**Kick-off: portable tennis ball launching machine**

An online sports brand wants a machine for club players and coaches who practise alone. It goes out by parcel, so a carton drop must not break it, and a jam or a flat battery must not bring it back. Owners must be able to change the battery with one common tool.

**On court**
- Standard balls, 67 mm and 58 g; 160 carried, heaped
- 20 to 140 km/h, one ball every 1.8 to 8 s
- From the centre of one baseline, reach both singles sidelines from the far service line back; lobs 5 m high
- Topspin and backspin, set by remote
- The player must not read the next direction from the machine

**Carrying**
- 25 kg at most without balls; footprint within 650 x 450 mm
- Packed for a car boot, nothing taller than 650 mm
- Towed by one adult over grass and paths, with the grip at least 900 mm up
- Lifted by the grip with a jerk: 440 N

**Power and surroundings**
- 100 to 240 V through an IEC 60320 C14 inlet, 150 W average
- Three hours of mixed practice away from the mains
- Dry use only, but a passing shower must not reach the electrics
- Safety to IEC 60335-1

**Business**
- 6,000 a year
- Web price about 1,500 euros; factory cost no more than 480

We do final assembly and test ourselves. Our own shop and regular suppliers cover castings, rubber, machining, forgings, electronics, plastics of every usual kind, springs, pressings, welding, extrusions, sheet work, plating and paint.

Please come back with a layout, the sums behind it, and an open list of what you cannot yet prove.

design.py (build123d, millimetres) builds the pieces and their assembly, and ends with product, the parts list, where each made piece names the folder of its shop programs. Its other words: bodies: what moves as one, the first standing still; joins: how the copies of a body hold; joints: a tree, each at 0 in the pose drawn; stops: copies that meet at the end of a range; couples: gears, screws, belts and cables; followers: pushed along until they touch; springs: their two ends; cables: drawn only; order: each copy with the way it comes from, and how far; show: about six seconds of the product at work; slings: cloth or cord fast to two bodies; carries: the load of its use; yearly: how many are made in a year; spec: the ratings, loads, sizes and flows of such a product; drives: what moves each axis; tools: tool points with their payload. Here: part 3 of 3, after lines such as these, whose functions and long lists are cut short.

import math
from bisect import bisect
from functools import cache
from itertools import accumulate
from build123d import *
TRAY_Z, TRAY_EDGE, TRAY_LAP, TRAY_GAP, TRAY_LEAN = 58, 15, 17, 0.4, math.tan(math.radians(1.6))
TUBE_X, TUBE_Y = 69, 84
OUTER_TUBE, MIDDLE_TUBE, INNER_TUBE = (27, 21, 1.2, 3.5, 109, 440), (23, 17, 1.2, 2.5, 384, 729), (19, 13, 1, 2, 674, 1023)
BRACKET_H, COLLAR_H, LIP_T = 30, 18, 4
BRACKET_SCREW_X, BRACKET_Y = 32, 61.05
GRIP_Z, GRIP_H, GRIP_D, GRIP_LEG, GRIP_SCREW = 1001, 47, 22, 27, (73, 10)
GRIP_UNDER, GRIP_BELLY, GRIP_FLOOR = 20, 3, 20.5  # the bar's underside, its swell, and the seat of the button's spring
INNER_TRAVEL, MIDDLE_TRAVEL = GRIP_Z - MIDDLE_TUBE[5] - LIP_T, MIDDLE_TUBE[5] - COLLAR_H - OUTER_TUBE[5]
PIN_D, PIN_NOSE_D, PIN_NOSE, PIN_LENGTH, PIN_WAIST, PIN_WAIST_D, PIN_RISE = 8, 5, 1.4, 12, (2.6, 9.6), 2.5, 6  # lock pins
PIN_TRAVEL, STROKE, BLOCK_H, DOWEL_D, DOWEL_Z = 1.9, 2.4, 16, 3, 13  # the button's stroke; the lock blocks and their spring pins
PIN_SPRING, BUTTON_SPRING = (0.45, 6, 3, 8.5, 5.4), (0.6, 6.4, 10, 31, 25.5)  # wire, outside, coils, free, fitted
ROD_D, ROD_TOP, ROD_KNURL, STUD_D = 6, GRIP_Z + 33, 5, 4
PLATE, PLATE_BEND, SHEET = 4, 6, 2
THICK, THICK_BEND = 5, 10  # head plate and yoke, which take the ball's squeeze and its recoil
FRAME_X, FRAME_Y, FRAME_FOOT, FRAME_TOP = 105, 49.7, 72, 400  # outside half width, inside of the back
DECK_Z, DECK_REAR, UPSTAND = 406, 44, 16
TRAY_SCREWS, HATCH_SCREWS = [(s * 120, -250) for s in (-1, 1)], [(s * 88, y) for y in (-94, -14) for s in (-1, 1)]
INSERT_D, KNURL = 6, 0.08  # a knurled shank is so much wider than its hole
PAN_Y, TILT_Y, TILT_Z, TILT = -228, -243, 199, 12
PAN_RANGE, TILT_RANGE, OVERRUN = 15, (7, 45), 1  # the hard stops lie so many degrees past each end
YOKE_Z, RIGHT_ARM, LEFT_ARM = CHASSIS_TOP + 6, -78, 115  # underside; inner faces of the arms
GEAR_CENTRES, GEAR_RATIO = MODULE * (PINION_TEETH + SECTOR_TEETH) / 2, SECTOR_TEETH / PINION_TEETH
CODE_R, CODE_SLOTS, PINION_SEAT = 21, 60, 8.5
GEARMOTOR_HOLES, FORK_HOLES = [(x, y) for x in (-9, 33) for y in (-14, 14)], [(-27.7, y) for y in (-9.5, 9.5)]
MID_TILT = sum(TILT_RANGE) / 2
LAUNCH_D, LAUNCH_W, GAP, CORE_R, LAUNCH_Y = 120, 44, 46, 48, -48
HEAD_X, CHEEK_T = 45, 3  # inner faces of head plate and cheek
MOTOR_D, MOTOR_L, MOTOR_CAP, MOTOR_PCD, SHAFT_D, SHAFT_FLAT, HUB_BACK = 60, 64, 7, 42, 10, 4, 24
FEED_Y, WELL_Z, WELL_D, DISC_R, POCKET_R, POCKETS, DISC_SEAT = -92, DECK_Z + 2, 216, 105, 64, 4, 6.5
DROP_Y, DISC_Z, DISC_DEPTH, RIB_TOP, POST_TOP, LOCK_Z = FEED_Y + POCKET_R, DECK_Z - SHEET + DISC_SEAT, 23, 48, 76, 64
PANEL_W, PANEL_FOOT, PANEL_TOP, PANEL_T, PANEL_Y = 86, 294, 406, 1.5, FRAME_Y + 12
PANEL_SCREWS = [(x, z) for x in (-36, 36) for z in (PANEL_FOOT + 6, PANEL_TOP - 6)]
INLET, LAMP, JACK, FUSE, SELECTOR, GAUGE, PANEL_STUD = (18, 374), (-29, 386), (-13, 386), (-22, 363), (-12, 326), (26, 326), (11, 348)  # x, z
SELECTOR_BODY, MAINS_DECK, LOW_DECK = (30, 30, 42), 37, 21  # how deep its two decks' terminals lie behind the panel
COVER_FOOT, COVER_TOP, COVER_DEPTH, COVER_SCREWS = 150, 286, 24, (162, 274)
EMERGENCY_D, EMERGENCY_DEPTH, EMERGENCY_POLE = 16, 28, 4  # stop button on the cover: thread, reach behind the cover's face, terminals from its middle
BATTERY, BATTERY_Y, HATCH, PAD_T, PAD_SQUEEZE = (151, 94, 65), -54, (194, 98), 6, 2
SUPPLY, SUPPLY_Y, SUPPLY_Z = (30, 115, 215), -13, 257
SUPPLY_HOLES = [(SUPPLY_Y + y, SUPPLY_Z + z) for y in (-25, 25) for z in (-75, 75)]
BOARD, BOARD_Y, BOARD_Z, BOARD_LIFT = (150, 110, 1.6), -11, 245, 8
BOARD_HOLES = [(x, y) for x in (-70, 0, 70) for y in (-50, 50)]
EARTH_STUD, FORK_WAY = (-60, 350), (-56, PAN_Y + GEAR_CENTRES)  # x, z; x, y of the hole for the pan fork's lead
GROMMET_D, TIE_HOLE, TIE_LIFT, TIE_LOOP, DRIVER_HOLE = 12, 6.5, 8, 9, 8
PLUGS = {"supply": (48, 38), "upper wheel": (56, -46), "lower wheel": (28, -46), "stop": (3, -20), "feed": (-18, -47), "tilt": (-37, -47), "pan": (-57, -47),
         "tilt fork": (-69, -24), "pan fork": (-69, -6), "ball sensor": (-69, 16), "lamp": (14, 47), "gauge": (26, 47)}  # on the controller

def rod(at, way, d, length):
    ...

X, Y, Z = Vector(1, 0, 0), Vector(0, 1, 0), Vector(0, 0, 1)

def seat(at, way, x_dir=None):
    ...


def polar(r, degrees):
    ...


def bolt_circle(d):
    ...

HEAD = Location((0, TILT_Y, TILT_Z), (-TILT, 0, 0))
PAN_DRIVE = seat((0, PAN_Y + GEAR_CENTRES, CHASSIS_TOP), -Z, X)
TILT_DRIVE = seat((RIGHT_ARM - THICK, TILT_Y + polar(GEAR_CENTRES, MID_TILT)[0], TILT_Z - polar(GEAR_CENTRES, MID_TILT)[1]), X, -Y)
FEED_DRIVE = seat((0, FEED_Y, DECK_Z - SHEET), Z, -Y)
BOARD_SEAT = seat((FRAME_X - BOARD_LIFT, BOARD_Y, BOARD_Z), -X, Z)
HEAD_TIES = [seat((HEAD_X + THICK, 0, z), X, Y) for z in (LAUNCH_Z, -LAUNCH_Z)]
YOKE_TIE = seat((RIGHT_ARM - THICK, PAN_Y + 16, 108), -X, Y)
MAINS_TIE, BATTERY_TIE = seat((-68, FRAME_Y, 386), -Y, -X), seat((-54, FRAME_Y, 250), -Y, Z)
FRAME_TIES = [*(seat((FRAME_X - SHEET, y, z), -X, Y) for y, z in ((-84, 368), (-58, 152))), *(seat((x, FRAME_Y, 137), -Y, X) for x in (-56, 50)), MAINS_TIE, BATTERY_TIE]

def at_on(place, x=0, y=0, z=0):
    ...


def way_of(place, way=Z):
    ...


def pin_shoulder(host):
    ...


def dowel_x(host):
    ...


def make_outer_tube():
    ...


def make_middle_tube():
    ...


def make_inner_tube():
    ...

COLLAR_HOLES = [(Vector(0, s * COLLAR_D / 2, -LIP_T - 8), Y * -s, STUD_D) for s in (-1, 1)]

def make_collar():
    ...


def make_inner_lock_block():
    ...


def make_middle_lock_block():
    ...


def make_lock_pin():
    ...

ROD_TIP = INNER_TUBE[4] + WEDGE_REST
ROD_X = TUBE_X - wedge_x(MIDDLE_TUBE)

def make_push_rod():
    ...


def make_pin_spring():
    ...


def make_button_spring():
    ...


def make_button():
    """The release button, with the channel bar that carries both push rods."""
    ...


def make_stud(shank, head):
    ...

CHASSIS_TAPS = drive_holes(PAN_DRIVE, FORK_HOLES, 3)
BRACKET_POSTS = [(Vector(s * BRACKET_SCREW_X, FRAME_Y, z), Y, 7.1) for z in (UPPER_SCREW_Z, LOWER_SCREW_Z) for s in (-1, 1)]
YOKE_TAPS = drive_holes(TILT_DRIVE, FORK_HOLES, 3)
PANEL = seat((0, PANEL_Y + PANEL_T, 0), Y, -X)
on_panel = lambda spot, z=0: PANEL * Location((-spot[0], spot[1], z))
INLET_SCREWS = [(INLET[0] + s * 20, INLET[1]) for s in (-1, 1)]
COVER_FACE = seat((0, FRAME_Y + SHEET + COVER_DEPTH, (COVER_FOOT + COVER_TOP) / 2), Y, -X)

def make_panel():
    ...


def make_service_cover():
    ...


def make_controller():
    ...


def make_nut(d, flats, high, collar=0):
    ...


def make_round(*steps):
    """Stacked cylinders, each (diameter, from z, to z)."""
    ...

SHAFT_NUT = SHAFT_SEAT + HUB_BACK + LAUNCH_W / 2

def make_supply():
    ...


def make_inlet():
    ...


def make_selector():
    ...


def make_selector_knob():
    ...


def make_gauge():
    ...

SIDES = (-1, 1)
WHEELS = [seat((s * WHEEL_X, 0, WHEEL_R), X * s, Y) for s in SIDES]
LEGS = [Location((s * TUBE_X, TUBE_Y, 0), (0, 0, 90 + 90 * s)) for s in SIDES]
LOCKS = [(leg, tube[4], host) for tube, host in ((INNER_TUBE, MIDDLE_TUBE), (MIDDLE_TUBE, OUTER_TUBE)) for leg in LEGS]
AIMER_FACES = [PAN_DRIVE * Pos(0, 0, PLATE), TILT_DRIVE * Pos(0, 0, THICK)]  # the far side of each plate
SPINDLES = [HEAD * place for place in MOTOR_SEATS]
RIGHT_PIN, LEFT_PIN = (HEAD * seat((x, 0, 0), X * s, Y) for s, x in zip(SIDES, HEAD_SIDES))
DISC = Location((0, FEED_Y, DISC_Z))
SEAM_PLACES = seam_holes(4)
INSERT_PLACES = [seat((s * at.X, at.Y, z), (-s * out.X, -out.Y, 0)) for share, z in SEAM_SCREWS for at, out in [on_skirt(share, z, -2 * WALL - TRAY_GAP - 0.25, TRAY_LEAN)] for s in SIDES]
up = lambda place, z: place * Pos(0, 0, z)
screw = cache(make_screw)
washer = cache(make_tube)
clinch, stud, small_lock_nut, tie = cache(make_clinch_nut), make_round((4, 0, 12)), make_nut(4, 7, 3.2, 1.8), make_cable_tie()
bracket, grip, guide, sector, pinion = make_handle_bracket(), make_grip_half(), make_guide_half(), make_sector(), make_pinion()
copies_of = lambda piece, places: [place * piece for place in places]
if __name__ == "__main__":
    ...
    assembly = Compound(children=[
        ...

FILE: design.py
        *[seat((x, y, TRAY_Z - SHEET), -Z) * screw(5, 12) for x, y in HATCH_SCREWS],  # Hatch screw
        Pos(SHEET - FRAME_X, SUPPLY_Y, SUPPLY_Z) * make_supply(),  # Power supply-1
        *[seat((-FRAME_X, y, z), -X) * screw(4, 5) for y, z in SUPPLY_HOLES],  # Supply screw
        BOARD_SEAT * make_controller(),  # Controller-1
        *[BOARD_SEAT * Pos(x, y, BOARD[2]) * screw(3, 6) for x, y in BOARD_HOLES],  # Board screw
        PANEL * make_panel(),  # Panel-1
        *[on_panel(spot) * screw(4, 8) for spot in PANEL_SCREWS],  # Panel screw
        on_panel(INLET) * make_inlet(),  # Mains inlet-1
        *[on_panel(spot, 3) * screw(3, 6) for spot in INLET_SCREWS],  # Inlet screw
        *[on_panel(spot, -PANEL_T) * Rot(180, 0, 0) * clinch(3) for spot in INLET_SCREWS],  # Inlet nut
        on_panel(SELECTOR) * make_selector(),  # Selector switch-1
        on_panel(SELECTOR) * make_selector_knob(),  # Selector knob-1
        on_panel(SELECTOR) * make_nut(10, 16, 5),  # Selector nut-1
        on_panel(FUSE) * make_round((12, -28, 0), (15, 0, 3), (11, 3, 9)),  # Fuse holder-1
        on_panel(FUSE, -PANEL_T - 6) * make_nut(12, 18, 6),  # Fuse nut-1
        on_panel(JACK) * make_round((6.5, -13, -8), (8, -8, 0), (10, 0, 2)).cut(rod((0, 0, 2), -Z, 5.6, 9)),  # Charging socket-1
        *copies_of(make_nut(8, 13, 4), [on_panel(spot, -PANEL_T - 4) for spot in (JACK, LAMP)]),  # Socket nut
        on_panel(LAMP) * make_round((8, -16, 0), (10, 0, 1.5), (6, 1.5, 3.5)),  # Lamp-1
        on_panel(GAUGE) * make_gauge(),  # Charge gauge-1
        seat((0, FRAME_Y + SHEET, (COVER_FOOT + COVER_TOP) / 2), Y, -X) * make_service_cover(),  # Service cover-1
        *[seat((0, FRAME_Y + SHEET + 3, z), Y) * screw(4, 8) for z in COVER_SCREWS],  # Cover screw
        COVER_FACE * make_round((EMERGENCY_D, -EMERGENCY_DEPTH, 0), (24, 0, 4), (14, 4, 9), (30, 9, 20)),  # Emergency stop-1
        COVER_FACE * Pos(0, 0, -2.5 - 8) * make_nut(EMERGENCY_D, 22, 8),  # Emergency nut-1
        Pos(0, TUBE_Y, OUTER_TUBE[5] + LIP_T) * bracket,  # Handle bracket-1
        Pos(0, TUBE_Y, OUTER_TUBE[4] - LIP_T) * Rot(0, 180, 0) * bracket,  # Handle bracket-2
        *[seat((at.X, BRACKET_Y + 4.1, at.Z), Y) * screw(5, 16) for at, _, _ in BRACKET_POSTS],  # Bracket screw
        *copies_of(make_outer_tube(), [up(leg, OUTER_TUBE[4]) for leg in LEGS]),  # Outer tube
        *copies_of(make_middle_tube(), [up(leg, MIDDLE_TUBE[4]) for leg in LEGS]),  # Middle tube
        *copies_of(make_inner_tube(), [up(leg, INNER_TUBE[4]) for leg in LEGS]),  # Inner tube
        *copies_of(make_collar(), [up(leg, MIDDLE_TUBE[5] + LIP_T) for leg in LEGS]),  # Collar
        *copies_of(make_stud(3.2, 0.65), [up(leg, MIDDLE_TUBE[5] + LIP_T) * seat(at + way * 0.1, -way) for leg in LEGS for at, way, _ in COLLAR_HOLES]),  # Collar rivet

        *copies_of(make_stud(1, 0.65), [leg * seat((0, s * tube[1] / 2, host[5] - 3), Y * s) for tube, host in ((INNER_TUBE, MIDDLE_TUBE), (MIDDLE_TUBE, OUTER_TUBE)) for leg in LEGS for s in SIDES]),  # Stop rivet
        *copies_of(make_inner_lock_block(), [up(leg, INNER_TUBE[4]) for leg in LEGS]),  # Inner lock block
        *copies_of(make_middle_lock_block(), [up(leg, MIDDLE_TUBE[4]) for leg in LEGS]),  # Middle lock block
        *[leg * seat((dowel_x(MIDDLE_TUBE), -7, INNER_TUBE[4] + DOWEL_Z), Y) * washer(DOWEL_D + KNURL, 1.8, 14) for leg in LEGS],  # Inner block pin
        *[leg * seat((dowel_x(OUTER_TUBE), -9, MIDDLE_TUBE[4] + DOWEL_Z), Y) * washer(DOWEL_D + KNURL, 1.8, 18) for leg in LEGS],  # Middle block pin
        *copies_of(make_lock_pin(), [leg * seat((pin_shoulder(host), 0, z + PIN_RISE), X) for leg, z, host in LOCKS]),  # Lock pin
        *copies_of(make_pin_spring(), [leg * seat((pin_shoulder(host) - PIN_LENGTH, 0, z + PIN_RISE), -X) for leg, z, host in LOCKS]),  # Pin spring
        *copies_of(make_push_rod(), [Pos(s * ROD_X, TUBE_Y, ROD_TIP) for s in SIDES]),  # Push rod
        Pos(0, TUBE_Y, GRIP_Z) * make_button(),  # Button-1
        Pos(0, TUBE_Y, GRIP_Z + GRIP_FLOOR) * make_button_spring(),  # Button spring-1
        *[seat((0, TUBE_Y, GRIP_Z), Y * s, X * -s) * grip for s in SIDES],  # Grip half
        *[seat((s * GRIP_SCREW[0], TUBE_Y - GRIP_D / 2 + 2.2, GRIP_Z + GRIP_SCREW[1]), -Y) * screw(3, 20) for s in SIDES],  # Grip screw
        *copies_of(make_nut(3, 5.5, 2.4), [seat((s * GRIP_SCREW[0], TUBE_Y + GRIP_D / 2 - 2.2, GRIP_Z + GRIP_SCREW[1]), Y, X) for s in SIDES]),  # Grip nut
    ])


# ---- The product

def n(name, *numbers):
    """Copies by number; one number gives all copies up to it."""
    return [f"{name}-{k}" for k in (range(1, numbers[0] + 1) if len(numbers) == 1 else numbers)]


def one(*names, k=1):
    return [f"{name}-{k}" for name in names]


def xyz(point):
    return [round(v, 3) + 0.0 for v in point]


def made(name, material, finish, **more):
    return {name: {"folder": name.lower().replace(" ", "_"), "material": material, "finish": finish, **more}}


def bought(names, what, finish=None, material=None, grams=None, **more):
    known = {"finish": finish, "material": material, "grams": grams, **more}
    return {name: {"bought": what, **{key: value for key, value in known.items() if value}} for name in names.split(", ")}


def thread(d, start, end, male=False, pitch=None):
    return {"male": male, "d": d, "pitch": pitch or {3: 0.5, 4: 0.7, 5: 0.8, 6: 1, 8: 1.25, 10: 1.5}[d], "from": xyz(start), "to": xyz(end)}


def taps(holes, depth):
    return [thread(d, at, at + way * depth) for at, way, d in holes]


def put(copies, way=None, travel=None, **more):
    return {"put": copies, **({"from": xyz(way), "travel": travel} if way else {}), **more}


def group(name, *steps):
    return {"group": name, "steps": list(steps)}


def both(copies, travel, way=X):
    """The first half of the copies comes from the -x side, the rest from the other."""
    half = len(copies) // 2
    return [put(copies[:half], -way, travel), put(copies[half:], way, travel)]


def cable(d, colour, *stops):
    """A lead along corners (x, y, z) on the frame, or (body, point). Its corners are rounded, and between two bodies it hangs in a free bow."""
    bodies, points = zip(*((s[0], Vector(s[1])) if isinstance(s, tuple) and isinstance(s[0], str) else ("frame", Vector(s)) for s in stops))
    legs = [b - a for a, b in zip(points, points[1:])]
    ways, room = [leg.normalized() for leg in legs], [leg.length * (0.9 if k in (0, len(legs) - 1) else 0.48) for k, leg in enumerate(legs)]
    through = [(bodies[0], points[0], ways[0])]
    for k in range(1, len(legs)):
        cut = min(5 * d * math.tan(math.radians(ways[k - 1].get_angle(ways[k])) / 2) + 1, room[k - 1], room[k])
        through += [(bodies[k], points[k] + way * s * cut, way) for s, way in ((-1, ways[k - 1]), (1, ways[k])) if bodies[k + s] == bodies[k]]
    through.append((bodies[-1], points[-1], ways[-1]))
    return {"d": d, "finish": f"{colour} plastic", "through": [[body, xyz(p), xyz(way)] for body, p, way in through]}


def plug(name, pole=0):
    """The last two points of a lead that ends on the controller."""
    return [at_on(BOARD_SEAT, PLUGS[name][0] + 1.25 * (1 + pole), PLUGS[name][1], z) for z in (38, BOARD[2])]


def behind(spot, depth, x=0, z=0, leaves=Y * -16):
    """The first two points of a lead from a terminal behind the panel."""
    start = Vector(spot[0] + x, PANEL_Y + PANEL_T - depth, spot[1] + z)
    return [start, start + leaves]


def mains_pole(x):
    return behind(SELECTOR, MAINS_DECK, x, SELECTOR_BODY[1] / 2, Z * 16)


def low_pole(x, drop):
    return behind(SELECTOR, LOW_DECK, x, -SELECTOR_BODY[1] / 2, Z * -drop)


def emergency_pole(x):
    """The first two points of a lead from the stop button."""
    return [at_on(COVER_FACE, x, 0, -depth) for depth in (EMERGENCY_DEPTH, EMERGENCY_DEPTH + 20)]


def tied(place, *xs, y=0, z=0):
    """Points on the line through a cable tie's loop."""
    return [at_on(place, x, y, TIE_LIFT + z) for x in xs]


def across(y, z):
    """The run behind the battery, through the two low ties on the frame's back."""
    return tied(FRAME_TIES[2], -30, y=y, z=z) + tied(FRAME_TIES[3], 35, y=y, z=z)


def terminal(y, x=0):
    """The last two points of a lead that ends on the power supply's strip."""
    return [Vector(SHEET - FRAME_X + 22 + x, SUPPLY_Y + y, SUPPLY_Z + SUPPLY[2] / 2 + z) for z in (20, -14)]


def hinge(name, on, place, **more):
    return {"name": name, "type": "hinge", "on": on, "moves": name, "at": xyz(place.position), "axis": xyz(way_of(place)), **more}


def slide(name, on, at, way, travel, **more):
    return {"name": name, "type": "slide", "on": on, "moves": name, "at": xyz(at), "axis": xyz(way), "range": [0, travel], **more}


GLOSS, BLACK, COATED, STEEL, BLACK_STEEL = "#161616 gloss plastic", "#1a1a1a plastic", "#141414 paint", "zinc steel", "blackened steel"
NYLON, SHEET_STEEL, PLATE_STEEL, BAR_STEEL, EXTRUDED = "PA6-GF30", "steel DC01", "structural steel S355", "free-cutting steel 11SMnPb30", "aluminium 6063-T6"
AIMER, FEEDER = "worm gear motor 5840-31ZY 12 V 10 W 20 rpm 1 Nm", "worm gear motor 5840-31ZY 12 V 12 W 12 rpm 4 Nm"
LAUNCHER, SELECTOR_NAME = "permanent-magnet DC motor 12 V 70 W 7500 rpm with ball bearings", "rotary cam switch AC-off-DC, three poles on two decks, shrouded terminals, 250 V 20 A"
EMERGENCY_NAME = "emergency stop switch 16 mm with nut, latching, turn to release, sealed to IP65, one positive-opening contact 12 V 5 A"
GEARMOTOR_THREADS = [thread(4, (x, y, 0), (x, y, -8)) for x, y in GEARMOTOR_HOLES]
shaft_thread = lambda end: [thread(4, (0, 0, end), (0, 0, end - 9))]
PIN_NAMES = ("inner right pin", "inner left pin", "middle right pin", "middle left pin")
PIN_PLACES = [leg * seat((pin_shoulder(host), 0, z + PIN_RISE), -X) for leg, z, host in LOCKS]
HEAD_WAY = Vector(0, *polar(1, 180 - MID_TILT))
on_head = lambda x, y, z: ("head", at_on(HEAD, x, y, z))
on_yoke = lambda *point: ("yoke", point)
EARTH = Vector(EARTH_STUD[0], FRAME_Y - 0.4, EARTH_STUD[1])
PANEL_EARTH = Vector(PANEL_STUD[0] + 5.6, PANEL_Y - 0.4, PANEL_STUD[1])
PACK = Vector(0, BATTERY_Y + 34, TRAY_Z + BATTERY[2])

product = {
    "name": "Tennis ball machine",
    "yearly": 6000,
    "pieces": {
        **made("Base tray", "PC-ABS", GLOSS), **made("Shell", "PC-ABS", GLOSS), **made("Hopper", "PC-ABS", GLOSS),
        **made("Chassis", PLATE_STEEL, COATED, threads=taps(CHASSIS_TAPS, PLATE)), **made("Frame", SHEET_STEEL, COATED),
        **made("Deck", SHEET_STEEL, COATED), **made("Yoke", PLATE_STEEL, COATED, threads=taps(YOKE_TAPS, THICK)),
        **made("Head plate", PLATE_STEEL, COATED), **made("Cheek", PLATE_STEEL, COATED), **made("Panel", SHEET_STEEL, COATED),
        **made("Battery clamp", SHEET_STEEL, COATED), **made("Battery hatch", SHEET_STEEL, COATED), **made("Feed guard", "stainless spring steel 301", "stainless steel", flexible=True),
        **made("Axle", BAR_STEEL, STEEL), **made("Axle spacer", "mild steel S235", STEEL),
        **made("Transport wheel", "PP", BLACK), **made("Tyre", "foam", "#1c1c1c rubber"),
        **made("Pan housing", "aluminium 6061-T6", "aluminium"), **made("Pan spindle", BAR_STEEL, STEEL),
        **made("Right tilt pin", BAR_STEEL, STEEL), **made("Left tilt pin", BAR_STEEL, STEEL),
        **made("Pinion", NYLON, BLACK), **made("Sector", "acetal (POM)", BLACK), **made("Guide half", NYLON, BLACK),
        **made("Wheel hub", BAR_STEEL, STEEL), **made("Launch wheel", NYLON, BLACK), **made("Tread", "rubber NR", "#3a3a3a rubber"),
        **made("Spout", "ABS", BLACK), **made("Feed disc", NYLON, BLACK),
        **made("Stirrer tube", "mild steel S235", STEEL), **made("Stirrer arm", "TPU", "#202020 rubber"),
        **made("Controller", "FR4", "green"), **made("Service cover", "ABS", GLOSS),
        **made("Handle bracket", NYLON, BLACK), **made("Collar", NYLON, BLACK), **made("Inner lock block", NYLON, BLACK), **made("Middle lock block", NYLON, BLACK),
        **made("Outer tube", EXTRUDED, COATED), **made("Middle tube", EXTRUDED, COATED), **made("Inner tube", EXTRUDED, COATED),
        **made("Lock pin", BAR_STEEL, STEEL), **made("Push rod", "aluminium 6061-T6", "aluminium"),
        **made("Pin spring", "spring steel", "steel"), **made("Button spring", "spring steel", "steel"),
        **made("Button", NYLON, "#303030 plastic"), **made("Grip half", "ABS", "#262626 plastic"),

        **bought("Launch motor", LAUNCHER, "#161616 paint", "steel", 820, threads=[thread(4, (x, y, 0), (x, y, -8)) for x, y in bolt_circle(MOTOR_PCD)]),
        **bought("Motor end cap", LAUNCHER, "aluminium", "aluminium", 60),
        **bought("Motor shaft", LAUNCHER, "steel", "steel", threads=[thread(8, (0, 0, SHAFT_NUT + 28), (0, 0, SHAFT_NUT - 0.5), male=True)]),
        **bought("Aiming gearmotor", AIMER, "zinc", "zinc", 350, threads=GEARMOTOR_THREADS), **bought("Aiming shaft", AIMER, "steel", "steel", threads=shaft_thread(PINION_SEAT + 9.3)),
        **bought("Feed gearmotor", FEEDER, "zinc", "zinc", 350, threads=GEARMOTOR_THREADS), **bought("Feed shaft", FEEDER, "steel", "steel", threads=shaft_thread(DISC_SEAT + DISC_DEPTH - 0.3)),
        **bought("Pan bearing outer ring", "double-row angular contact ball bearing 3204-2RS, 20 x 47 x 20.6", "steel", "steel", 105),
        **bought("Pan bearing inner ring", "double-row angular contact ball bearing 3204-2RS, 20 x 47 x 20.6", "steel", "steel", 55),
        **bought("Tilt bush", "flanged sintered bronze bush 14 x 18 x 12", "bronze", "sintered bronze", 10),
        **bought("Optical fork", "optical encoder fork 5 V, two channels in quadrature and index, 6 mm slot", BLACK, "PC", 4),
        **bought("Ball sensor", "reflective photoelectric sensor 5 V", BLACK, "PC", 6),
        **bought("Hose", "compressible PU spiral hose, 79 bore, 400 long drawn out", "#202020 rubber", "TPU", 145, flexible=True),
        **bought("Hose clamp", "hose clip 70-90, 12 wide", "stainless steel", "stainless steel", flexible=True),
        **bought("Head post", "round steel spacer M5 female-female 10 x 90, black zinc plated", BLACK_STEEL, "steel", 48, threads=[thread(5, (0, 0, z), (0, 0, z + way)) for z, way in ((0, 14), (2 * HEAD_X, -14))]),
        **bought("Tilt stop", "round steel spacer 10 x 5.3 x 40, black zinc plated", BLACK_STEEL, "steel", 18),
        **bought("Well seal", "self-adhesive closed-cell EPDM foam strip 8 x 3, 240 long", "#202020 rubber", "foam", 1),
        **bought("Battery", "lithium battery pack 12 V 18 Ah with protection board, thermistor and plugged leads", "#20407a plastic", "ABS", 1700),
        **bought("Battery pad", "self-adhesive EPDM foam strip 30 x 130, 6 thick", "#202020 rubber", "foam", 3),
        **bought("Power supply", "enclosed power supply RSP-320-12, 100-240 V in, 12 V 26.7 A, with terminal cover", "aluminium", "aluminium", 900,  # its screws may go 3 deep
                 threads=[thread(4, (0, y - SUPPLY_Y, z - SUPPLY_Z), (6, y - SUPPLY_Y, z - SUPPLY_Z)) for y, z in SUPPLY_HOLES]),
        **bought("Mains inlet", "IEC 60320 C14 inlet 250 V 10 A with 5 x 20 fuse T4A", BLACK, "PA6", 16),
        **bought("Selector switch", SELECTOR_NAME, BLACK, "PA6", 42, threads=[thread(10, (0, 0, 6), (0, 0, -PANEL_T), True, 0.75)]), **bought("Selector knob", SELECTOR_NAME, BLACK, "ABS", 8),
        **bought("Fuse holder", "panel fuse holder with 20 A fuse, 32 V", BLACK, "PA6", 10, threads=[thread(12, (0, 0, 0), (0, 0, -12), True, 1)]),
        **bought("Charging socket", "JACK 5.5x2.1"), **bought("Lamp", "indicator lamp 12 V 0.2 W, M8 x 1", "#c02018 plastic", "PC", threads=[thread(8, (0, 0, 0), (0, 0, -10), True, 1)]),
        **bought("Charge gauge", "snap-in LED battery gauge 12 V 0.1 W", "#283038 plastic", "ABS", 9),
        **bought("Emergency stop", EMERGENCY_NAME, "#c02018 plastic", "PA6", 18, threads=[thread(EMERGENCY_D, (0, 0, 0), (0, 0, -14), True, 1)]),
        **bought("Emergency nut", EMERGENCY_NAME, BLACK, "PA6", 2, threads=[thread(EMERGENCY_D, (0, 0, 0), (0, 0, 8), pitch=1)]),
        **bought("Stirrer cap", "ribbed plug for tube 18 x 1.5", BLACK, "LDPE"),
        **bought("Cable tie", "barbed push-mount cable tie for a 6.5 hole", BLACK, "PA6", 1), **bought("Grommet", "cable grommet for a 12 hole in 4 mm plate", "#1c1c1c rubber", "rubber", 1),
        **bought("Inner block pin", "spring pin ISO 8752 3 x 14", STEEL, "spring steel", 0.5), **bought("Middle block pin", "spring pin ISO 8752 3 x 18", STEEL, "spring steel", 0.6),
        **bought("Earth terminal", "serrated double earth tag M4, 1.5 mm2", "tin", "copper"),
        **bought("Foot pad", "levelling foot M10 x 60 with rubber cone", "#1c1c1c rubber", "rubber", 30),
        **bought("Foot stud", "levelling foot M10 x 60 with rubber cone", "chrome", "steel", 48, threads=[thread(10, (0, 0, 90), (0, 0, 32), male=True)]),
        **bought("Foot nut", "self-clinching nut M10, knurled", STEEL, "steel", 9, threads=[thread(10, (0, 0, -2.5), (0, 0, 7))]),
        **bought("Seam insert", "flanged press-in brass insert M4, knurled", "brass", "brass", 1, threads=[thread(4, (0, 0, -4), (0, 0, 0.8))]),
        **bought("Collar rivet", "knurled flat-head drive rivet 4 x 3.2, black zinc plated", BLACK_STEEL, "steel", 0.4), **bought("Stop rivet", "knurled flat-head drive rivet 4 x 1, black zinc plated", BLACK_STEEL, "steel", 0.2),
        **bought("Axle washer", "mudguard washer 8.4 x 30 x 1.5", STEEL, "steel", 8), **bought("Pivot washer", "large washer ISO 7093 M6", STEEL, "steel", 3),
        **bought("Spindle washer", "mudguard washer 6.4 x 25 x 2", STEEL, "steel", 7), **bought("Pivot clip", "DIN6799 12"),
        **bought("Tray washer", "ISO7089 M5"), **bought("Pinion washer, Disc washer, Guard washer", "ISO7089 M4"), **bought("Wheel washer", "ISO7089 M8"),
        **bought("Axle nut, Wheel nut", "ISO7040 M8"), **bought("Earth nut, Guard nut, Clamp nut", "ISO10511 M4"), **bought("Grip nut", "ISO4032 M3"), **bought("Stirrer nut", "DIN315 M4"),
        **bought("Foot lock nut", "ISO4035 M10"), **bought("Selector nut", "ISO4035 M10x0.75"), **bought("Fuse nut", "ISO4035 M12x1"), **bought("Socket nut", "ISO4035 M8x1"),
        **bought("Sensor nut, Inlet nut", "CLINCH M3"), **bought("Deck nut, Cover nut", "CLINCH M4"), **bought("Frame nut, Chassis nut, Stop nut", "CLINCH M5"), **bought("Pivot nut", "CLINCH M6"),
        **bought("Earth stud, Clamp stud", "STUD M4x12"),
        **bought("Bracket standoff", "STANDOFF M5x8"), **bought("Panel standoff", "STANDOFF M4x12"), **bought("Board standoff", "STANDOFF M3x8"),
        **bought("Fork screw, Board screw, Inlet screw", "ISO7380 M3x6"), **bought("Sensor screw", "ISO7380 M3x12"), **bought("Grip screw", "ISO7380 M3x20", BLACK_STEEL),
        **bought("Supply screw", "ISO7380 M4x5"), **bought("Stirrer pin", "ISO7380 M4x25"),
        # The screws of head, yoke, drives and feeder go in with thread locker, which is not listed
        **bought("Pinion screw, Feed motor screw, Disc screw, Spout screw, Cover screw", "ISO7380 M4x8"),
        **bought("Seam screw, Panel screw", "ISO7380 M4x8", "stainless steel"), **bought("Housing screw, Gearmotor screw", "ISO7380 M4x10"), **bought("Motor screw, Guard screw", "ISO7380 M4x12", "stainless steel"),
        **bought("Deck screw", "ISO7380 M5x6"), **bought("Frame screw", "ISO7380 M5x8"), **bought("Tray screw, Yoke screw", "ISO7380 M5x10"),
        **bought("Post screw, Hatch screw", "ISO7380 M5x12"), **bought("Bracket screw", "ISO7380 M5x16", "stainless steel"), **bought("Stop screw", "ISO4762 M5x45"),
        **bought("Spindle screw", "ISO7380 M6x12"), **bought("Right pivot screw", "ISO4762 M6x45"), **bought("Left pivot screw", "ISO4762 M6x80"),
        **bought("Sector screw", "TAPPING 4.2x16"),
    },
    "bodies": {
        "frame": ["Chassis-1"],
        "yoke": [*one("Yoke", "Pan spindle", "Pan bearing inner ring", "Spindle washer", "Spindle screw", "Sector"), *one("Aiming gearmotor", "Optical fork", k=2),
                 *n("Yoke screw", 4), *n("Tilt bush", 2), *n("Gearmotor screw", 5, 6, 7, 8), *n("Fork screw", 3, 4), *n("Sector screw", 2), "Cable tie-3"],
        "head": [*one("Head plate", "Cheek", "Right tilt pin", "Left tilt pin", "Right pivot screw", "Left pivot screw", "Hose clamp"), "Sector-2", *n("Sector screw", 3, 4), *n("Cable tie", 2),
                 *one("Pivot washer", "Pivot clip", "Stop nut", "Tilt stop", "Stop screw"),
                 *n("Pivot nut", 2), *n("Head post", 3), *n("Post screw", 6), *n("Guide half", 2), *n("Launch motor", 2), *n("Motor end cap", 2), *n("Motor screw", 8)],
        **{name: one("Motor shaft", "Wheel hub", "Launch wheel", "Tread", "Wheel washer", "Wheel nut", k=k) for k, name in enumerate(("upper wheel", "lower wheel"), 1)},
        **{name: one("Aiming shaft", "Pinion", "Pinion washer", "Pinion screw", k=k) for k, name in enumerate(("pan pinion", "tilt pinion"), 1)},
        "feed": [*one("Feed shaft", "Feed disc", "Disc washer", "Disc screw", "Stirrer tube", "Stirrer cap", "Stirrer pin", "Stirrer nut"), *n("Stirrer arm", 2)],
        **{name: one("Transport wheel", "Tyre", k=k) for k, name in enumerate(("right wheel", "left wheel"), 1)},
        "middle stage": [*n("Middle tube", 2), *n("Collar", 2), *n("Collar rivet", 4), *n("Stop rivet", 5, 6, 7, 8), *n("Middle lock block", 2), *n("Middle block pin", 2), *n("Pin spring", 3, 4)],
        "inner stage": [*n("Inner tube", 2), *n("Stop rivet", 4), *n("Inner lock block", 2), *n("Inner block pin", 2), *n("Pin spring", 2), *n("Grip half", 2), *n("Grip screw", 2), *n("Grip nut", 2), "Button spring-1"],
        "button": ["Button-1", *n("Push rod", 2)],
        **{name: [f"Lock pin-{k}"] for k, name in enumerate(PIN_NAMES, 1)},
        "selector": ["Selector knob-1"],
    },
    "joins": [
        ["Hopper-1", "Shell-1", "rests"],
        ["Battery pad-1", "Battery clamp-1", "glue"], ["Well seal-1", "Deck-1", "glue"],
        *([copy, host, "press"] for host, copies in {
            "Base tray-1": n("Seam insert", 6), "Chassis-1": [*n("Foot nut", 2), *n("Chassis nut", 6), *n("Clamp stud", 2)], "Yoke-1": [*n("Tilt bush", 2), "Cable tie-3"],
            "Cheek-1": one("Pivot nut", "Stop nut"), "Head plate-1": ["Pivot nut-2", *n("Cable tie", 2)],
            "Frame-1": [*n("Frame nut", 8), *n("Cover nut", 2), *n("Cable tie", 4, 5, 6, 7, 8, 9), *n("Bracket standoff", 4), *n("Panel standoff", 4), *n("Board standoff", 6), "Earth stud-1"],
            "Pan housing-1": ["Pan bearing outer ring-1"], "Panel-1": ["Charge gauge-1", "Earth stud-2", *n("Inlet nut", 2)], "Deck-1": n("Deck nut", 2) + n("Sensor nut", 2),
            "Stirrer tube-1": ["Stirrer cap-1", *n("Stirrer arm", 2)], "Button-1": n("Push rod", 2),
            "Inner tube-1": ["Inner block pin-1", *n("Stop rivet", 1, 2)], "Inner tube-2": ["Inner block pin-2", *n("Stop rivet", 3, 4)],
            "Middle tube-1": ["Middle block pin-1", *n("Stop rivet", 5, 6), *n("Collar rivet", 1, 2)],
            "Middle tube-2": ["Middle block pin-2", *n("Stop rivet", 7, 8), *n("Collar rivet", 3, 4)]}.items() for copy in copies),
        *([f"{cover}-{k}", f"{core}-{k}", "overmould"] for cover, core in (("Tyre", "Transport wheel"), ("Tread", "Launch wheel"), ("Launch wheel", "Wheel hub")) for k in (1, 2)),
        ["Hose clamp-1", "Hose-1", "clamp"], ["Hose clamp-2", "Hose-1", "clamp"], ["Hose-1", "Spout-1", "clamp"], ["Hose-1", "Guide half-1", "clamp"],
    ],
    "joints": [
        {**hinge("pan", "frame", Pos(0, PAN_Y, YOKE_Z), range=[-PAN_RANGE, PAN_RANGE]), "moves": "yoke"},
        {**hinge("tilt", "yoke", seat(HEAD.position, -X), range=[a - TILT for a in TILT_RANGE]), "moves": "head"},
        hinge("upper wheel", "head", SPINDLES[0]), hinge("lower wheel", "head", SPINDLES[1]), hinge("feed", "frame", DISC),
        hinge("pan pinion", "frame", seat(PAN_DRIVE.position, Z)), hinge("tilt pinion", "yoke", seat(TILT_DRIVE.position, -X)),
        hinge("right wheel", "frame", WHEELS[0]), hinge("left wheel", "frame", WHEELS[1]),
        # Drawn out, each stage is locked by its pins, and pushed in it rests on its stop; the hand holds it only on the way between
        slide("middle stage", "frame", (TUBE_X, TUBE_Y, OUTER_TUBE[5]), -Z, MIDDLE_TRAVEL, after={"button": STROKE, "inner stage": INNER_TRAVEL}, holds_by="hand"),
        slide("inner stage", "middle stage", (TUBE_X, TUBE_Y, MIDDLE_TUBE[5]), -Z, INNER_TRAVEL, after={"button": STROKE}, holds_by="hand"),
        slide("button", "inner stage", (0, TUBE_Y, ROD_TOP), -Z, STROKE),
        *(slide(name, name.split()[0] + " stage", place.position, way_of(place), PIN_TRAVEL) for name, place in zip(PIN_NAMES, PIN_PLACES)),
        hinge("selector", "frame", on_panel(SELECTOR), range=[-45, 45], holds_by=["Selector knob-1", "Selector switch-1"]),
    ],
    "stops": [
        {"joint": "inner stage", "at": 0, "between": ["Stop rivet-1", "Collar-1"]}, {"joint": "inner stage", "at": INNER_TRAVEL, "between": ["Grip half-1", "Collar-1"]},
        {"joint": "middle stage", "at": 0, "between": ["Stop rivet-5", "Handle bracket-1"]}, {"joint": "middle stage", "at": MIDDLE_TRAVEL, "between": ["Collar-1", "Handle bracket-1"]},
        *({"joint": "tilt", "at": a + s * OVERRUN - TILT, "between": ["Tilt stop-1", "Yoke-1"]} for s, a in zip(SIDES, TILT_RANGE)),
        *({"joint": "button", "at": at, "between": ["Button-1", "Grip half-1"]} for at in (0, STROKE)),
    ],
    "couples": [{"follows": f"{axis} pinion", "drive": axis, "ratio": -GEAR_RATIO, "between": one("Pinion", "Sector", k=k)} for k, axis in enumerate(("pan", "tilt"), 1)],
    "followers": [{"joint": name, "between": [f"Lock pin-{k}", cone_], "toward": -1} for k, (name, cone_) in enumerate(zip(PIN_NAMES, n("Push rod", 2) + n("Inner lock block", 2)), 1)],
    "springs": [
        *({"copy": f"Pin spring-{k}", "from": [name, xyz(at_on(place, z=PIN_LENGTH))], "to": [name.split()[0] + " stage", xyz(at_on(place, z=PIN_LENGTH + PIN_SPRING[4]))]}
          for k, (name, place) in enumerate(zip(PIN_NAMES, PIN_PLACES), 1)),
        {"copy": "Button spring-1", "from": ["inner stage", [0, TUBE_Y, GRIP_Z + GRIP_FLOOR]], "to": ["button", [0, TUBE_Y, GRIP_Z + GRIP_FLOOR + BUTTON_SPRING[4]]]},
    ],
    "slings": [["Hose-1", "frame", "head"]],
    "drives": [
        *({"joint": axis, "by": one("Aiming gearmotor", "Aiming shaft", k=k), "rated": 5.5, "peak": 9, "speed": 19, "brake": True} for k, axis in enumerate(("pan", "tilt"), 1)),
        *({"joint": name, "by": one("Launch motor", "Motor shaft", k=k), "rated": 0.089, "peak": 0.13, "speed": 7500 * 6} for k, name in enumerate(("upper wheel", "lower wheel"), 1)),
        {"joint": "feed", "by": one("Feed gearmotor", "Feed shaft"), "rated": 4, "peak": 6, "speed": 12 * 6},
    ],
    "tools": [{"on": "Guide half-1", "at": xyz(at_on(HEAD, 0, LAUNCH_Y)), "payload_kg": 0.058}],
    # Mains, 100-240 V 4 A, on 1 mm2: fused inlet, live through the selector's rear deck, to the power supply. Its leads are tied, and keep 8 from all that is not mains or earth.
    # Earth goes to the panel's stud and the frame's, from there to the supply, and on to the supply's minus.
    # 12 V 20 A, on 2.5 mm2: the supply (26.7 A, cooled by its own fan) or the battery, chosen on the selector's front deck, then the 20 A fuse, then the controller.
    # Run, 12 V 5 A: from the controller's 5 A fuse through the selector's third pole and the stop button, and back, on 0.75 mm2. It feeds the three bridges, and through a 0.5 A PTC the regulators, gate driver, lamp and gauge.
    # The selector's middle position is the stop: it opens the run circuit too, so that the coasting wheels cannot keep the feeder alive.
    # 5 V 0.3 A: the controller's first regulator, for both forks and the ball sensor. 3.3 V 0.1 A: its second, for processor and radio.
    # Wheel motors, 7 A each: a MOSFET switch, a shunt and a 10 A fuse each, on 2 x 1.5 mm2 with XT30 plugs. The processor holds each to 10 A, reads its speed from its voltage while its switch is off, and stops wheels and feed on a stall.
    # Pan, tilt and feed motors, 1 A each, limited to 1.5 A: a DRV8870 bridge each, on 2 x 0.33 mm2. The processor reads the feed's current, and turns the disc back from a jam.
    # Forks: two counting inputs and an index each, on 5 x 0.08 mm2. Ball sensor: one input, on 3 x 0.14 mm2. The charging socket feeds the battery's protection board. No brakes.
    # The leads of battery and stop button are 150 longer than drawn, and lie folded on the battery and behind the service cover.
    # The radio handset that starts, pauses and sets the machine, the charger and the mains lead are loose accessories and are left out
    "cables": [
        cable(2.6, "brown", *behind(INLET, 22, 7, 3), *mains_pole(8)[::-1]),
        cable(2.6, "brown", *mains_pole(-8), (-46, 22, 382), *tied(MAINS_TIE, -10, 16, y=1.4), *terminal(38, -3)),
        cable(2.6, "blue", *behind(INLET, 22, -7, 3, Y * -20), (-44, 19, 388), *tied(MAINS_TIE, -10, 13, y=-1.4), *terminal(28)),
        cable(2.6, "green", *behind(INLET, 22, 0, 9), (-24, 26, 395), (-60, 27, 395), EARTH + Vector(0, -22, 5.6), EARTH + Vector(0, 0, 5.6)),
        cable(2.6, "green", EARTH + Vector(0, 0, -5.6), EARTH + Vector(0, -40, -5.6), (-56, 6, 386), *terminal(18, 1.5)),
        cable(2.6, "green", *terminal(18, -1.5)[::-1], *terminal(-1, -1.5)),
        cable(2.6, "green", *behind(INLET, 22, 0, 6, Y * -22), PANEL_EARTH - Y * 42, PANEL_EARTH),
        cable(3.4, "red", *terminal(-28)[::-1], (-58, -41, 382), (-62, 26, 266), *low_pole(-3, 45)[::-1]),
        cable(3.4, "black", *terminal(-10)[::-1], (-54, -23, 382), (-54, 21, 296), (30, 22, 290), *plug("supply", -1)),
        cable(3.4, "red", PACK + Vector(-50, 0, 0), PACK + Vector(-50, 0, 25), *tied(BATTERY_TIE, -35, 22, y=-2), *low_pole(-10, 20)[::-1]),
        cable(3.4, "red", *behind(SELECTOR, LOW_DECK, -SELECTOR_BODY[0] / 2, 0, X * -13), *behind(FUSE, 18, -6, 0, X * -12)[::-1]),
        cable(3.4, "red", *behind(FUSE, 24, -6, 0, X * -18), (-46, 36, 280), (20, 34, 280), *plug("supply", 5)),
        cable(3.4, "black", PACK + Vector(50, 0, 0), PACK + Vector(50, 0, 25), (48, 24, 230), *plug("supply", 0)),
        cable(2.2, "orange", *low_pole(10, 46), *plug("stop", -1)),
        cable(2.2, "orange", *low_pole(5, 52), *emergency_pole(EMERGENCY_POLE)[::-1]),
        cable(2.2, "orange", *emergency_pole(-EMERGENCY_POLE), *plug("stop", -4)),
        cable(3.6, "black", *behind(JACK, 13, leaves=Y * -12), (-24, 41, 374), (-52, 43, 370), *tied(BATTERY_TIE, 22, -35, y=2), PACK + Vector(-58, 0, 25), PACK + Vector(-58, 0, 0)),
        *(cable(1.4, colour, *behind(LAMP, 16, s, 0, Y * -10), (s - 33, 35, 356), (s - 33, 37, 300), (s - 22, 30, 272 - s), *plug("lamp", s)) for colour, s in (("red", -1), ("black", 1))),
        *(cable(1.4, colour, *behind(GAUGE, 10, 0, 4 * s, Y * -10), (40, 42, 286 + s), *plug("gauge", s)) for colour, s in (("red", -1), ("black", 1))),
        cable(6, "black", *(on_head(*p) for p in tied(HEAD_TIES[0], LAUNCH_Y + MOTOR_D / 2, 12)), (90, -122, 262), *tied(FRAME_TIES[0], -28, 27), (48, -57, 352), *plug("upper wheel")),
        cable(6, "black", *(on_head(*p) for p in tied(HEAD_TIES[1], LAUNCH_Y + MOTOR_D / 2, 12)), (88, -150, 232), (92, -110, 218), *tied(FRAME_TIES[1], -30, 32), (52, -30, 205), *plug("lower wheel")),
        cable(4, "black", *(("yoke", p) for p in (at_on(TILT_DRIVE, 99, 0, -15.5), at_on(TILT_DRIVE, 119, 0, -15.5), *tied(YOKE_TIE, -64, 20))), (-94, -140, 78), (-92, -100, 78), (-90, -60, 128),
              *across(2.2, 0), (56, -20, 148), *plug("tilt")),
        cable(3.4, "grey", ("yoke", at_on(AIMER_FACES[1], -31, 0, 6)), ("yoke", at_on(AIMER_FACES[1], -47, 0, 6)), (-62, -56, 188), (-66, 0, 150), *across(-1.4, -1.9), (62, -25, 140), *plug("tilt fork")),
        cable(4, "black", at_on(PAN_DRIVE, 92, 0, -30), at_on(PAN_DRIVE, 92, 0, -58), (62, -96, 150), *plug("pan")),
        cable(3.4, "grey", at_on(AIMER_FACES[0], -31, 0, 6), *((*FORK_WAY, z) for z in (43, 77, 104)), (-83, -112, 106), *across(-1.4, 1.9), (62, -8, 140), *plug("pan fork")),
        cable(4, "black", at_on(FEED_DRIVE, 99, 0, -15.5), at_on(FEED_DRIVE, 117, 0, -15.5), (44, -206, 386), (62, -120, 384), (56, -96, 228), *plug("feed")),
        cable(3, "grey", (POCKET_R + 6, FEED_Y + 7, DECK_Z - 6), (POCKET_R + 6, FEED_Y + 24, DECK_Z - 6), (74, -36, 350), (54, -10, 310), (50, 4, 210), *plug("ball sensor")),
    ],
    "order": [
        group("yoke", put(["Yoke-1"]), *both(n("Tilt bush", 2), 15), put(["Pan spindle-1"], -Z, 10), put(n("Yoke screw", 4), Z, 14),
              put(one("Aiming gearmotor", "Aiming shaft", k=2), -X, 25), put(n("Gearmotor screw", 5, 6, 7, 8), X, 12), put(["Pinion-2"], X, 15), put(["Pinion washer-2"], X, 5), put(["Pinion screw-2"], X, 12),
              put(["Optical fork-2"], Y, 20), put(n("Fork screw", 3, 4), X, 10), put(["Cable tie-3"], -X, 8)),
        group("pan bearing", put(["Pan housing-1"]), put(one("Pan bearing outer ring", "Pan bearing inner ring"), Z, 25)),
        put(["Chassis-1"]), put(n("Foot nut", 2) + n("Chassis nut", 6), Z, 10), put(n("Clamp stud", 2), -Z, 15),
        put(["Grommet-1"], in_place="opened"),  # it is folded and pushed in
        put(["@pan bearing"], -Z, 10), put(n("Housing screw", 4), Z, 12),
        put(one("Aiming gearmotor", "Aiming shaft"), Z, 25), put(n("Gearmotor screw", 4), -Z, 12), put(["Pinion-1"], -Z, 15), put(["Pinion washer-1"], -Z, 5), put(["Pinion screw-1"], -Z, 12),
        put(["Optical fork-1"], -X, 20), put(n("Fork screw", 2), -Z, 10),
        put(["@yoke"], Z, 40), put(["Spindle washer-1"], -Z, 5), put(["Spindle screw-1"], -Z, 16), put(["Sector-1"], -Z, 25), put(n("Sector screw", 2), Z, 20),
        *(group(name, put([f"Wheel hub-{k}"]), put([f"Launch wheel-{k}"], -X, 50), put([f"Tread-{k}"], in_place="poured")) for k, name in enumerate(("upper wheel", "lower wheel"), 1)),
        *(group(name, put([f"Transport wheel-{k}"]), put([f"Tyre-{k}"], X * (3 - 2 * k), 50)) for k, name in enumerate(("right wheel", "left wheel"), 1)),
        group("cheek", put(["Cheek-1"]), put(one("Pivot nut", "Stop nut"), X, 5), put(["Sector-2"], -X, 10), put(n("Sector screw", 3, 4), X, 20)),
        group("head", put(["Head plate-1"]), put(["Pivot nut-2"], -X, 5), put(n("Cable tie", 2), X, 8), *(put(one("Launch motor", "Motor end cap", "Motor shaft", k=k), X, 110) for k in (1, 2)), put(n("Motor screw", 8), -X, 16),
              put(["@upper wheel"], -X, 90), put(["@lower wheel"], -X, 90), put(n("Wheel washer", 2), -X, 35), put(n("Wheel nut", 2), -X, 35),
              put(n("Head post", 3), -X, 10), put(n("Post screw", 4, 5, 6), X, 16), put(["Guide half-1"], -X, 100), put(["Guide half-2"], -X, 55), put(["@cheek"], -X, 10), put(n("Post screw", 3), -X, 16)),
        put(["@head"], HEAD_WAY, 200), *both(one("Right tilt pin", "Left tilt pin"), 80), put(["Pivot washer-1"], -X, 5), *both(one("Right pivot screw", "Left pivot screw"), 85),
        put(["Pivot clip-1"], way_of(RIGHT_PIN, -X), 25), put(["Tilt stop-1"], -X, 45), put(["Stop screw-1"], -X, 50),
        group("clamp", put(["Battery clamp-1"]), put(["Battery pad-1"], -Z, 70)), put(["@clamp"], Z, 20), put(n("Clamp nut", 2), Z, 70),
        group("panel", put(["Panel-1"]), put(n("Inlet nut", 2), -Y, 5), put(["Earth stud-2"], Y, 15), put(["Earth terminal-2"], -Y, 15), put(["Earth nut-2"], -Y, 15),
              put(one("Mains inlet", "Fuse holder", "Charging socket", "Lamp", "Charge gauge"), Y, 35), put(n("Inlet screw", 2), Y, 10), put(["Fuse nut-1", *n("Socket nut", 2)], -Y, 35),
              put(["Selector switch-1"], -Y, 12), put(["Selector nut-1"], Y, 10), put(["Selector knob-1"], Y, 25)),
        group("frame", put(["Frame-1"]), put(n("Frame nut", 4), X, 5), put(n("Frame nut", 5, 6, 7, 8), -X, 5), put(n("Bracket standoff", 4) + n("Panel standoff", 4) + n("Cover nut", 2), -Y, 15),
              put(n("Cable tie", 4, 5), -X, 8), put(n("Cable tie", 6, 7, 8, 9), -Y, 8),
              put(n("Board standoff", 6), X, 12), put(["Earth stud-1"], Y, 15), put(["Earth terminal-1"], -Y, 15), put(["Earth nut-1"], -Y, 15),
              put(["Controller-1"], -X, 20), put(n("Board screw", 6), -X, 215), put(["Power supply-1"], -Y, 200), put(n("Supply screw", 4), -X, 10), put(["@panel"], Y, 40), put(n("Panel screw", 4), Y, 12)),
        put(["@frame"], Z, 150), *both(n("Frame screw", 4), 12),
        group("stirrer", put(["Stirrer tube-1"]), put(["Stirrer arm-1"], X, 90), put(["Stirrer arm-2"], Y, 90), put(["Stirrer cap-1"], Z, 15)),
        group("deck", put(["Deck-1"]), put(n("Deck nut", 2) + n("Sensor nut", 2), Z, 5), put(["Well seal-1"], Z, 20),
              put(one("Feed gearmotor", "Feed shaft"), -Z, 35), put(n("Feed motor screw", 4), Z, 12), put(one("Spout", "Ball sensor"), -Z, 10),
              put(n("Spout screw", 2) + n("Sensor screw", 2), -Z, 14), put(["Feed disc-1"], Z, 35), put(["Disc washer-1"], Z, 60), put(["Disc screw-1"], Z, 65),
              put(["@stirrer"], Z, 35), put(["Stirrer pin-1"], -X, 120), put(["Stirrer nut-1"], X, 120)),
        put(["@deck"], Z, 60), *both(n("Deck screw", 4), 12),
        put(["Hose-1"], in_place="threaded"), put(n("Hose clamp", 2), in_place="opened"),  # the hose is squeezed short and pushed over both ends
        group("tray", put(["Base tray-1"]), *(put([name], way_of(place), 8) for name, place in zip(n("Seam insert", 6), INSERT_PLACES))),
        put(["@tray"], -Z, 250), put(n("Tray washer", 2), -Z, 5), put(n("Tray screw", 2), -Z, 12),
        put(["Battery-1"], -Z, 100), put(["Battery hatch-1"], -Z, 30), put(n("Hatch screw", 4), -Z, 14),
        *(group(f"foot {k}", put(one("Foot pad", "Foot stud", k=k)), put([f"Foot lock nut-{k}"], Z, 45)) for k in (1, 2)), put(["@foot 1"], -Z, 40), put(["@foot 2"], -Z, 40),
        put(["Axle-1"], X, 400), *both(n("Axle spacer", 2), 100), *both(["@right wheel", "@left wheel"], 65), *both(n("Axle washer", 2), 16), *both(n("Axle nut", 2), 16),
        group("shell", put(["Shell-1"]), put(["Feed guard-1"], Z, 10), put(n("Guard screw", 2), Z, 14), put(n("Guard washer", 2), -Z, 10), put(n("Guard nut", 2), -Z, 10)),
        put(["@shell"], Z, 400), *(put([name], out, 14) for name, (_, out, _) in zip(n("Seam screw", 6), SEAM_PLACES)),
        group("cover", put(["Service cover-1"]), put(["Emergency stop-1"], Y, 35), put(["Emergency nut-1"], -Y, 35)),
        put(["@cover"], Y, 30), put(n("Cover screw", 2), Y, 30),

        *(group(f"{name} leg {k}", put([f"{name.title()} tube-{k}"]), put([f"{name.title()} lock block-{k}"], -Z, 20), put([f"{name.title()} block pin-{k}"], Y, 20),
                put([f"Pin spring-{first + k}"], X * (3 - 2 * k), 25), put([f"Lock pin-{first + k}"], X * (3 - 2 * k), 20),
                *both(n("Stop rivet", 2 * (first + k) - 1, 2 * (first + k)), 5, Y * (3 - 2 * k))) for name, first in (("inner", 0), ("middle", 2)) for k in (1, 2)),
        *(group(f"leg {k}", put([f"@inner leg {k}"]), put([f"@middle leg {k}"], -Z, 70, aside={f"Lock pin-{k}": xyz(X * (2 * k - 3) * PIN_TRAVEL)})) for k in (1, 2)),
        group("button", put(["Button-1"]), put(n("Push rod", 2), -Z, 10), put(["Button spring-1"], -Z, 25)),
        group("handle", put(["Handle bracket-1"]),
              *(step for k in (1, 2) for step in (
                  put([f"@leg {k}"], -Z, 600), put([f"Collar-{k}"], Z, 320),
                  *both(n("Collar rivet", 2 * k - 1, 2 * k), 6, Y * (3 - 2 * k)), put([f"Outer tube-{k}"], -Z, 70, aside={f"Lock pin-{k + 2}": xyz(X * (2 * k - 3) * PIN_TRAVEL)}))),
              put(["Handle bracket-2"], -Z, 35), put(["@button"], Z, 370), *both(n("Grip half", 2), 20, Y), put(n("Grip screw", 2), -Y, 25), put(n("Grip nut", 2), Y, 8)),
        put(["@handle"], Y, 30), put(n("Bracket screw", 4), Y, 20),
        put(["Hopper-1"], Z, 600),
    ],
    "show": [
        {"move": {"upper wheel": 900 * k, "lower wheel": -900 * k, "feed": 90 * k, "pan": s * PAN_RANGE, "tilt": TILT_RANGE[end] - TILT}, "seconds": seconds}
        for k, (s, end, seconds) in enumerate(((-1, 0, 1), (1, 1, 2), (-1, 1, 1.8), (1, 0, 2)), 1)
    ],
    "carries": [{"on": ["Feed disc-1", "Hopper-1"], "newtons": 91}],  # 160 balls, heaped
    "spec": {"size": [570, 400, GRIP_Z + GRIP_H], "grams": 22000, "volts": 230, "watts": 150,
             "loads": [{"on": "Grip half-1", "newtons": 440, "way": xyz(Z)},  # the machine lifted by its grip, with a jerk
                       *({"on": f"Tread-{k}", "newtons": 600, "way": xyz(way_of(HEAD) * s)} for k, s in ((1, 1), (2, -1))),  # a ball in the gap
                       {"on": "Head plate-1", "newtons": 420, "way": xyz(way_of(HEAD, Y)), "at": xyz(at_on(HEAD, HEAD_X, LAUNCH_Y))}]},  # the recoil of a shot at 140 km/h
}
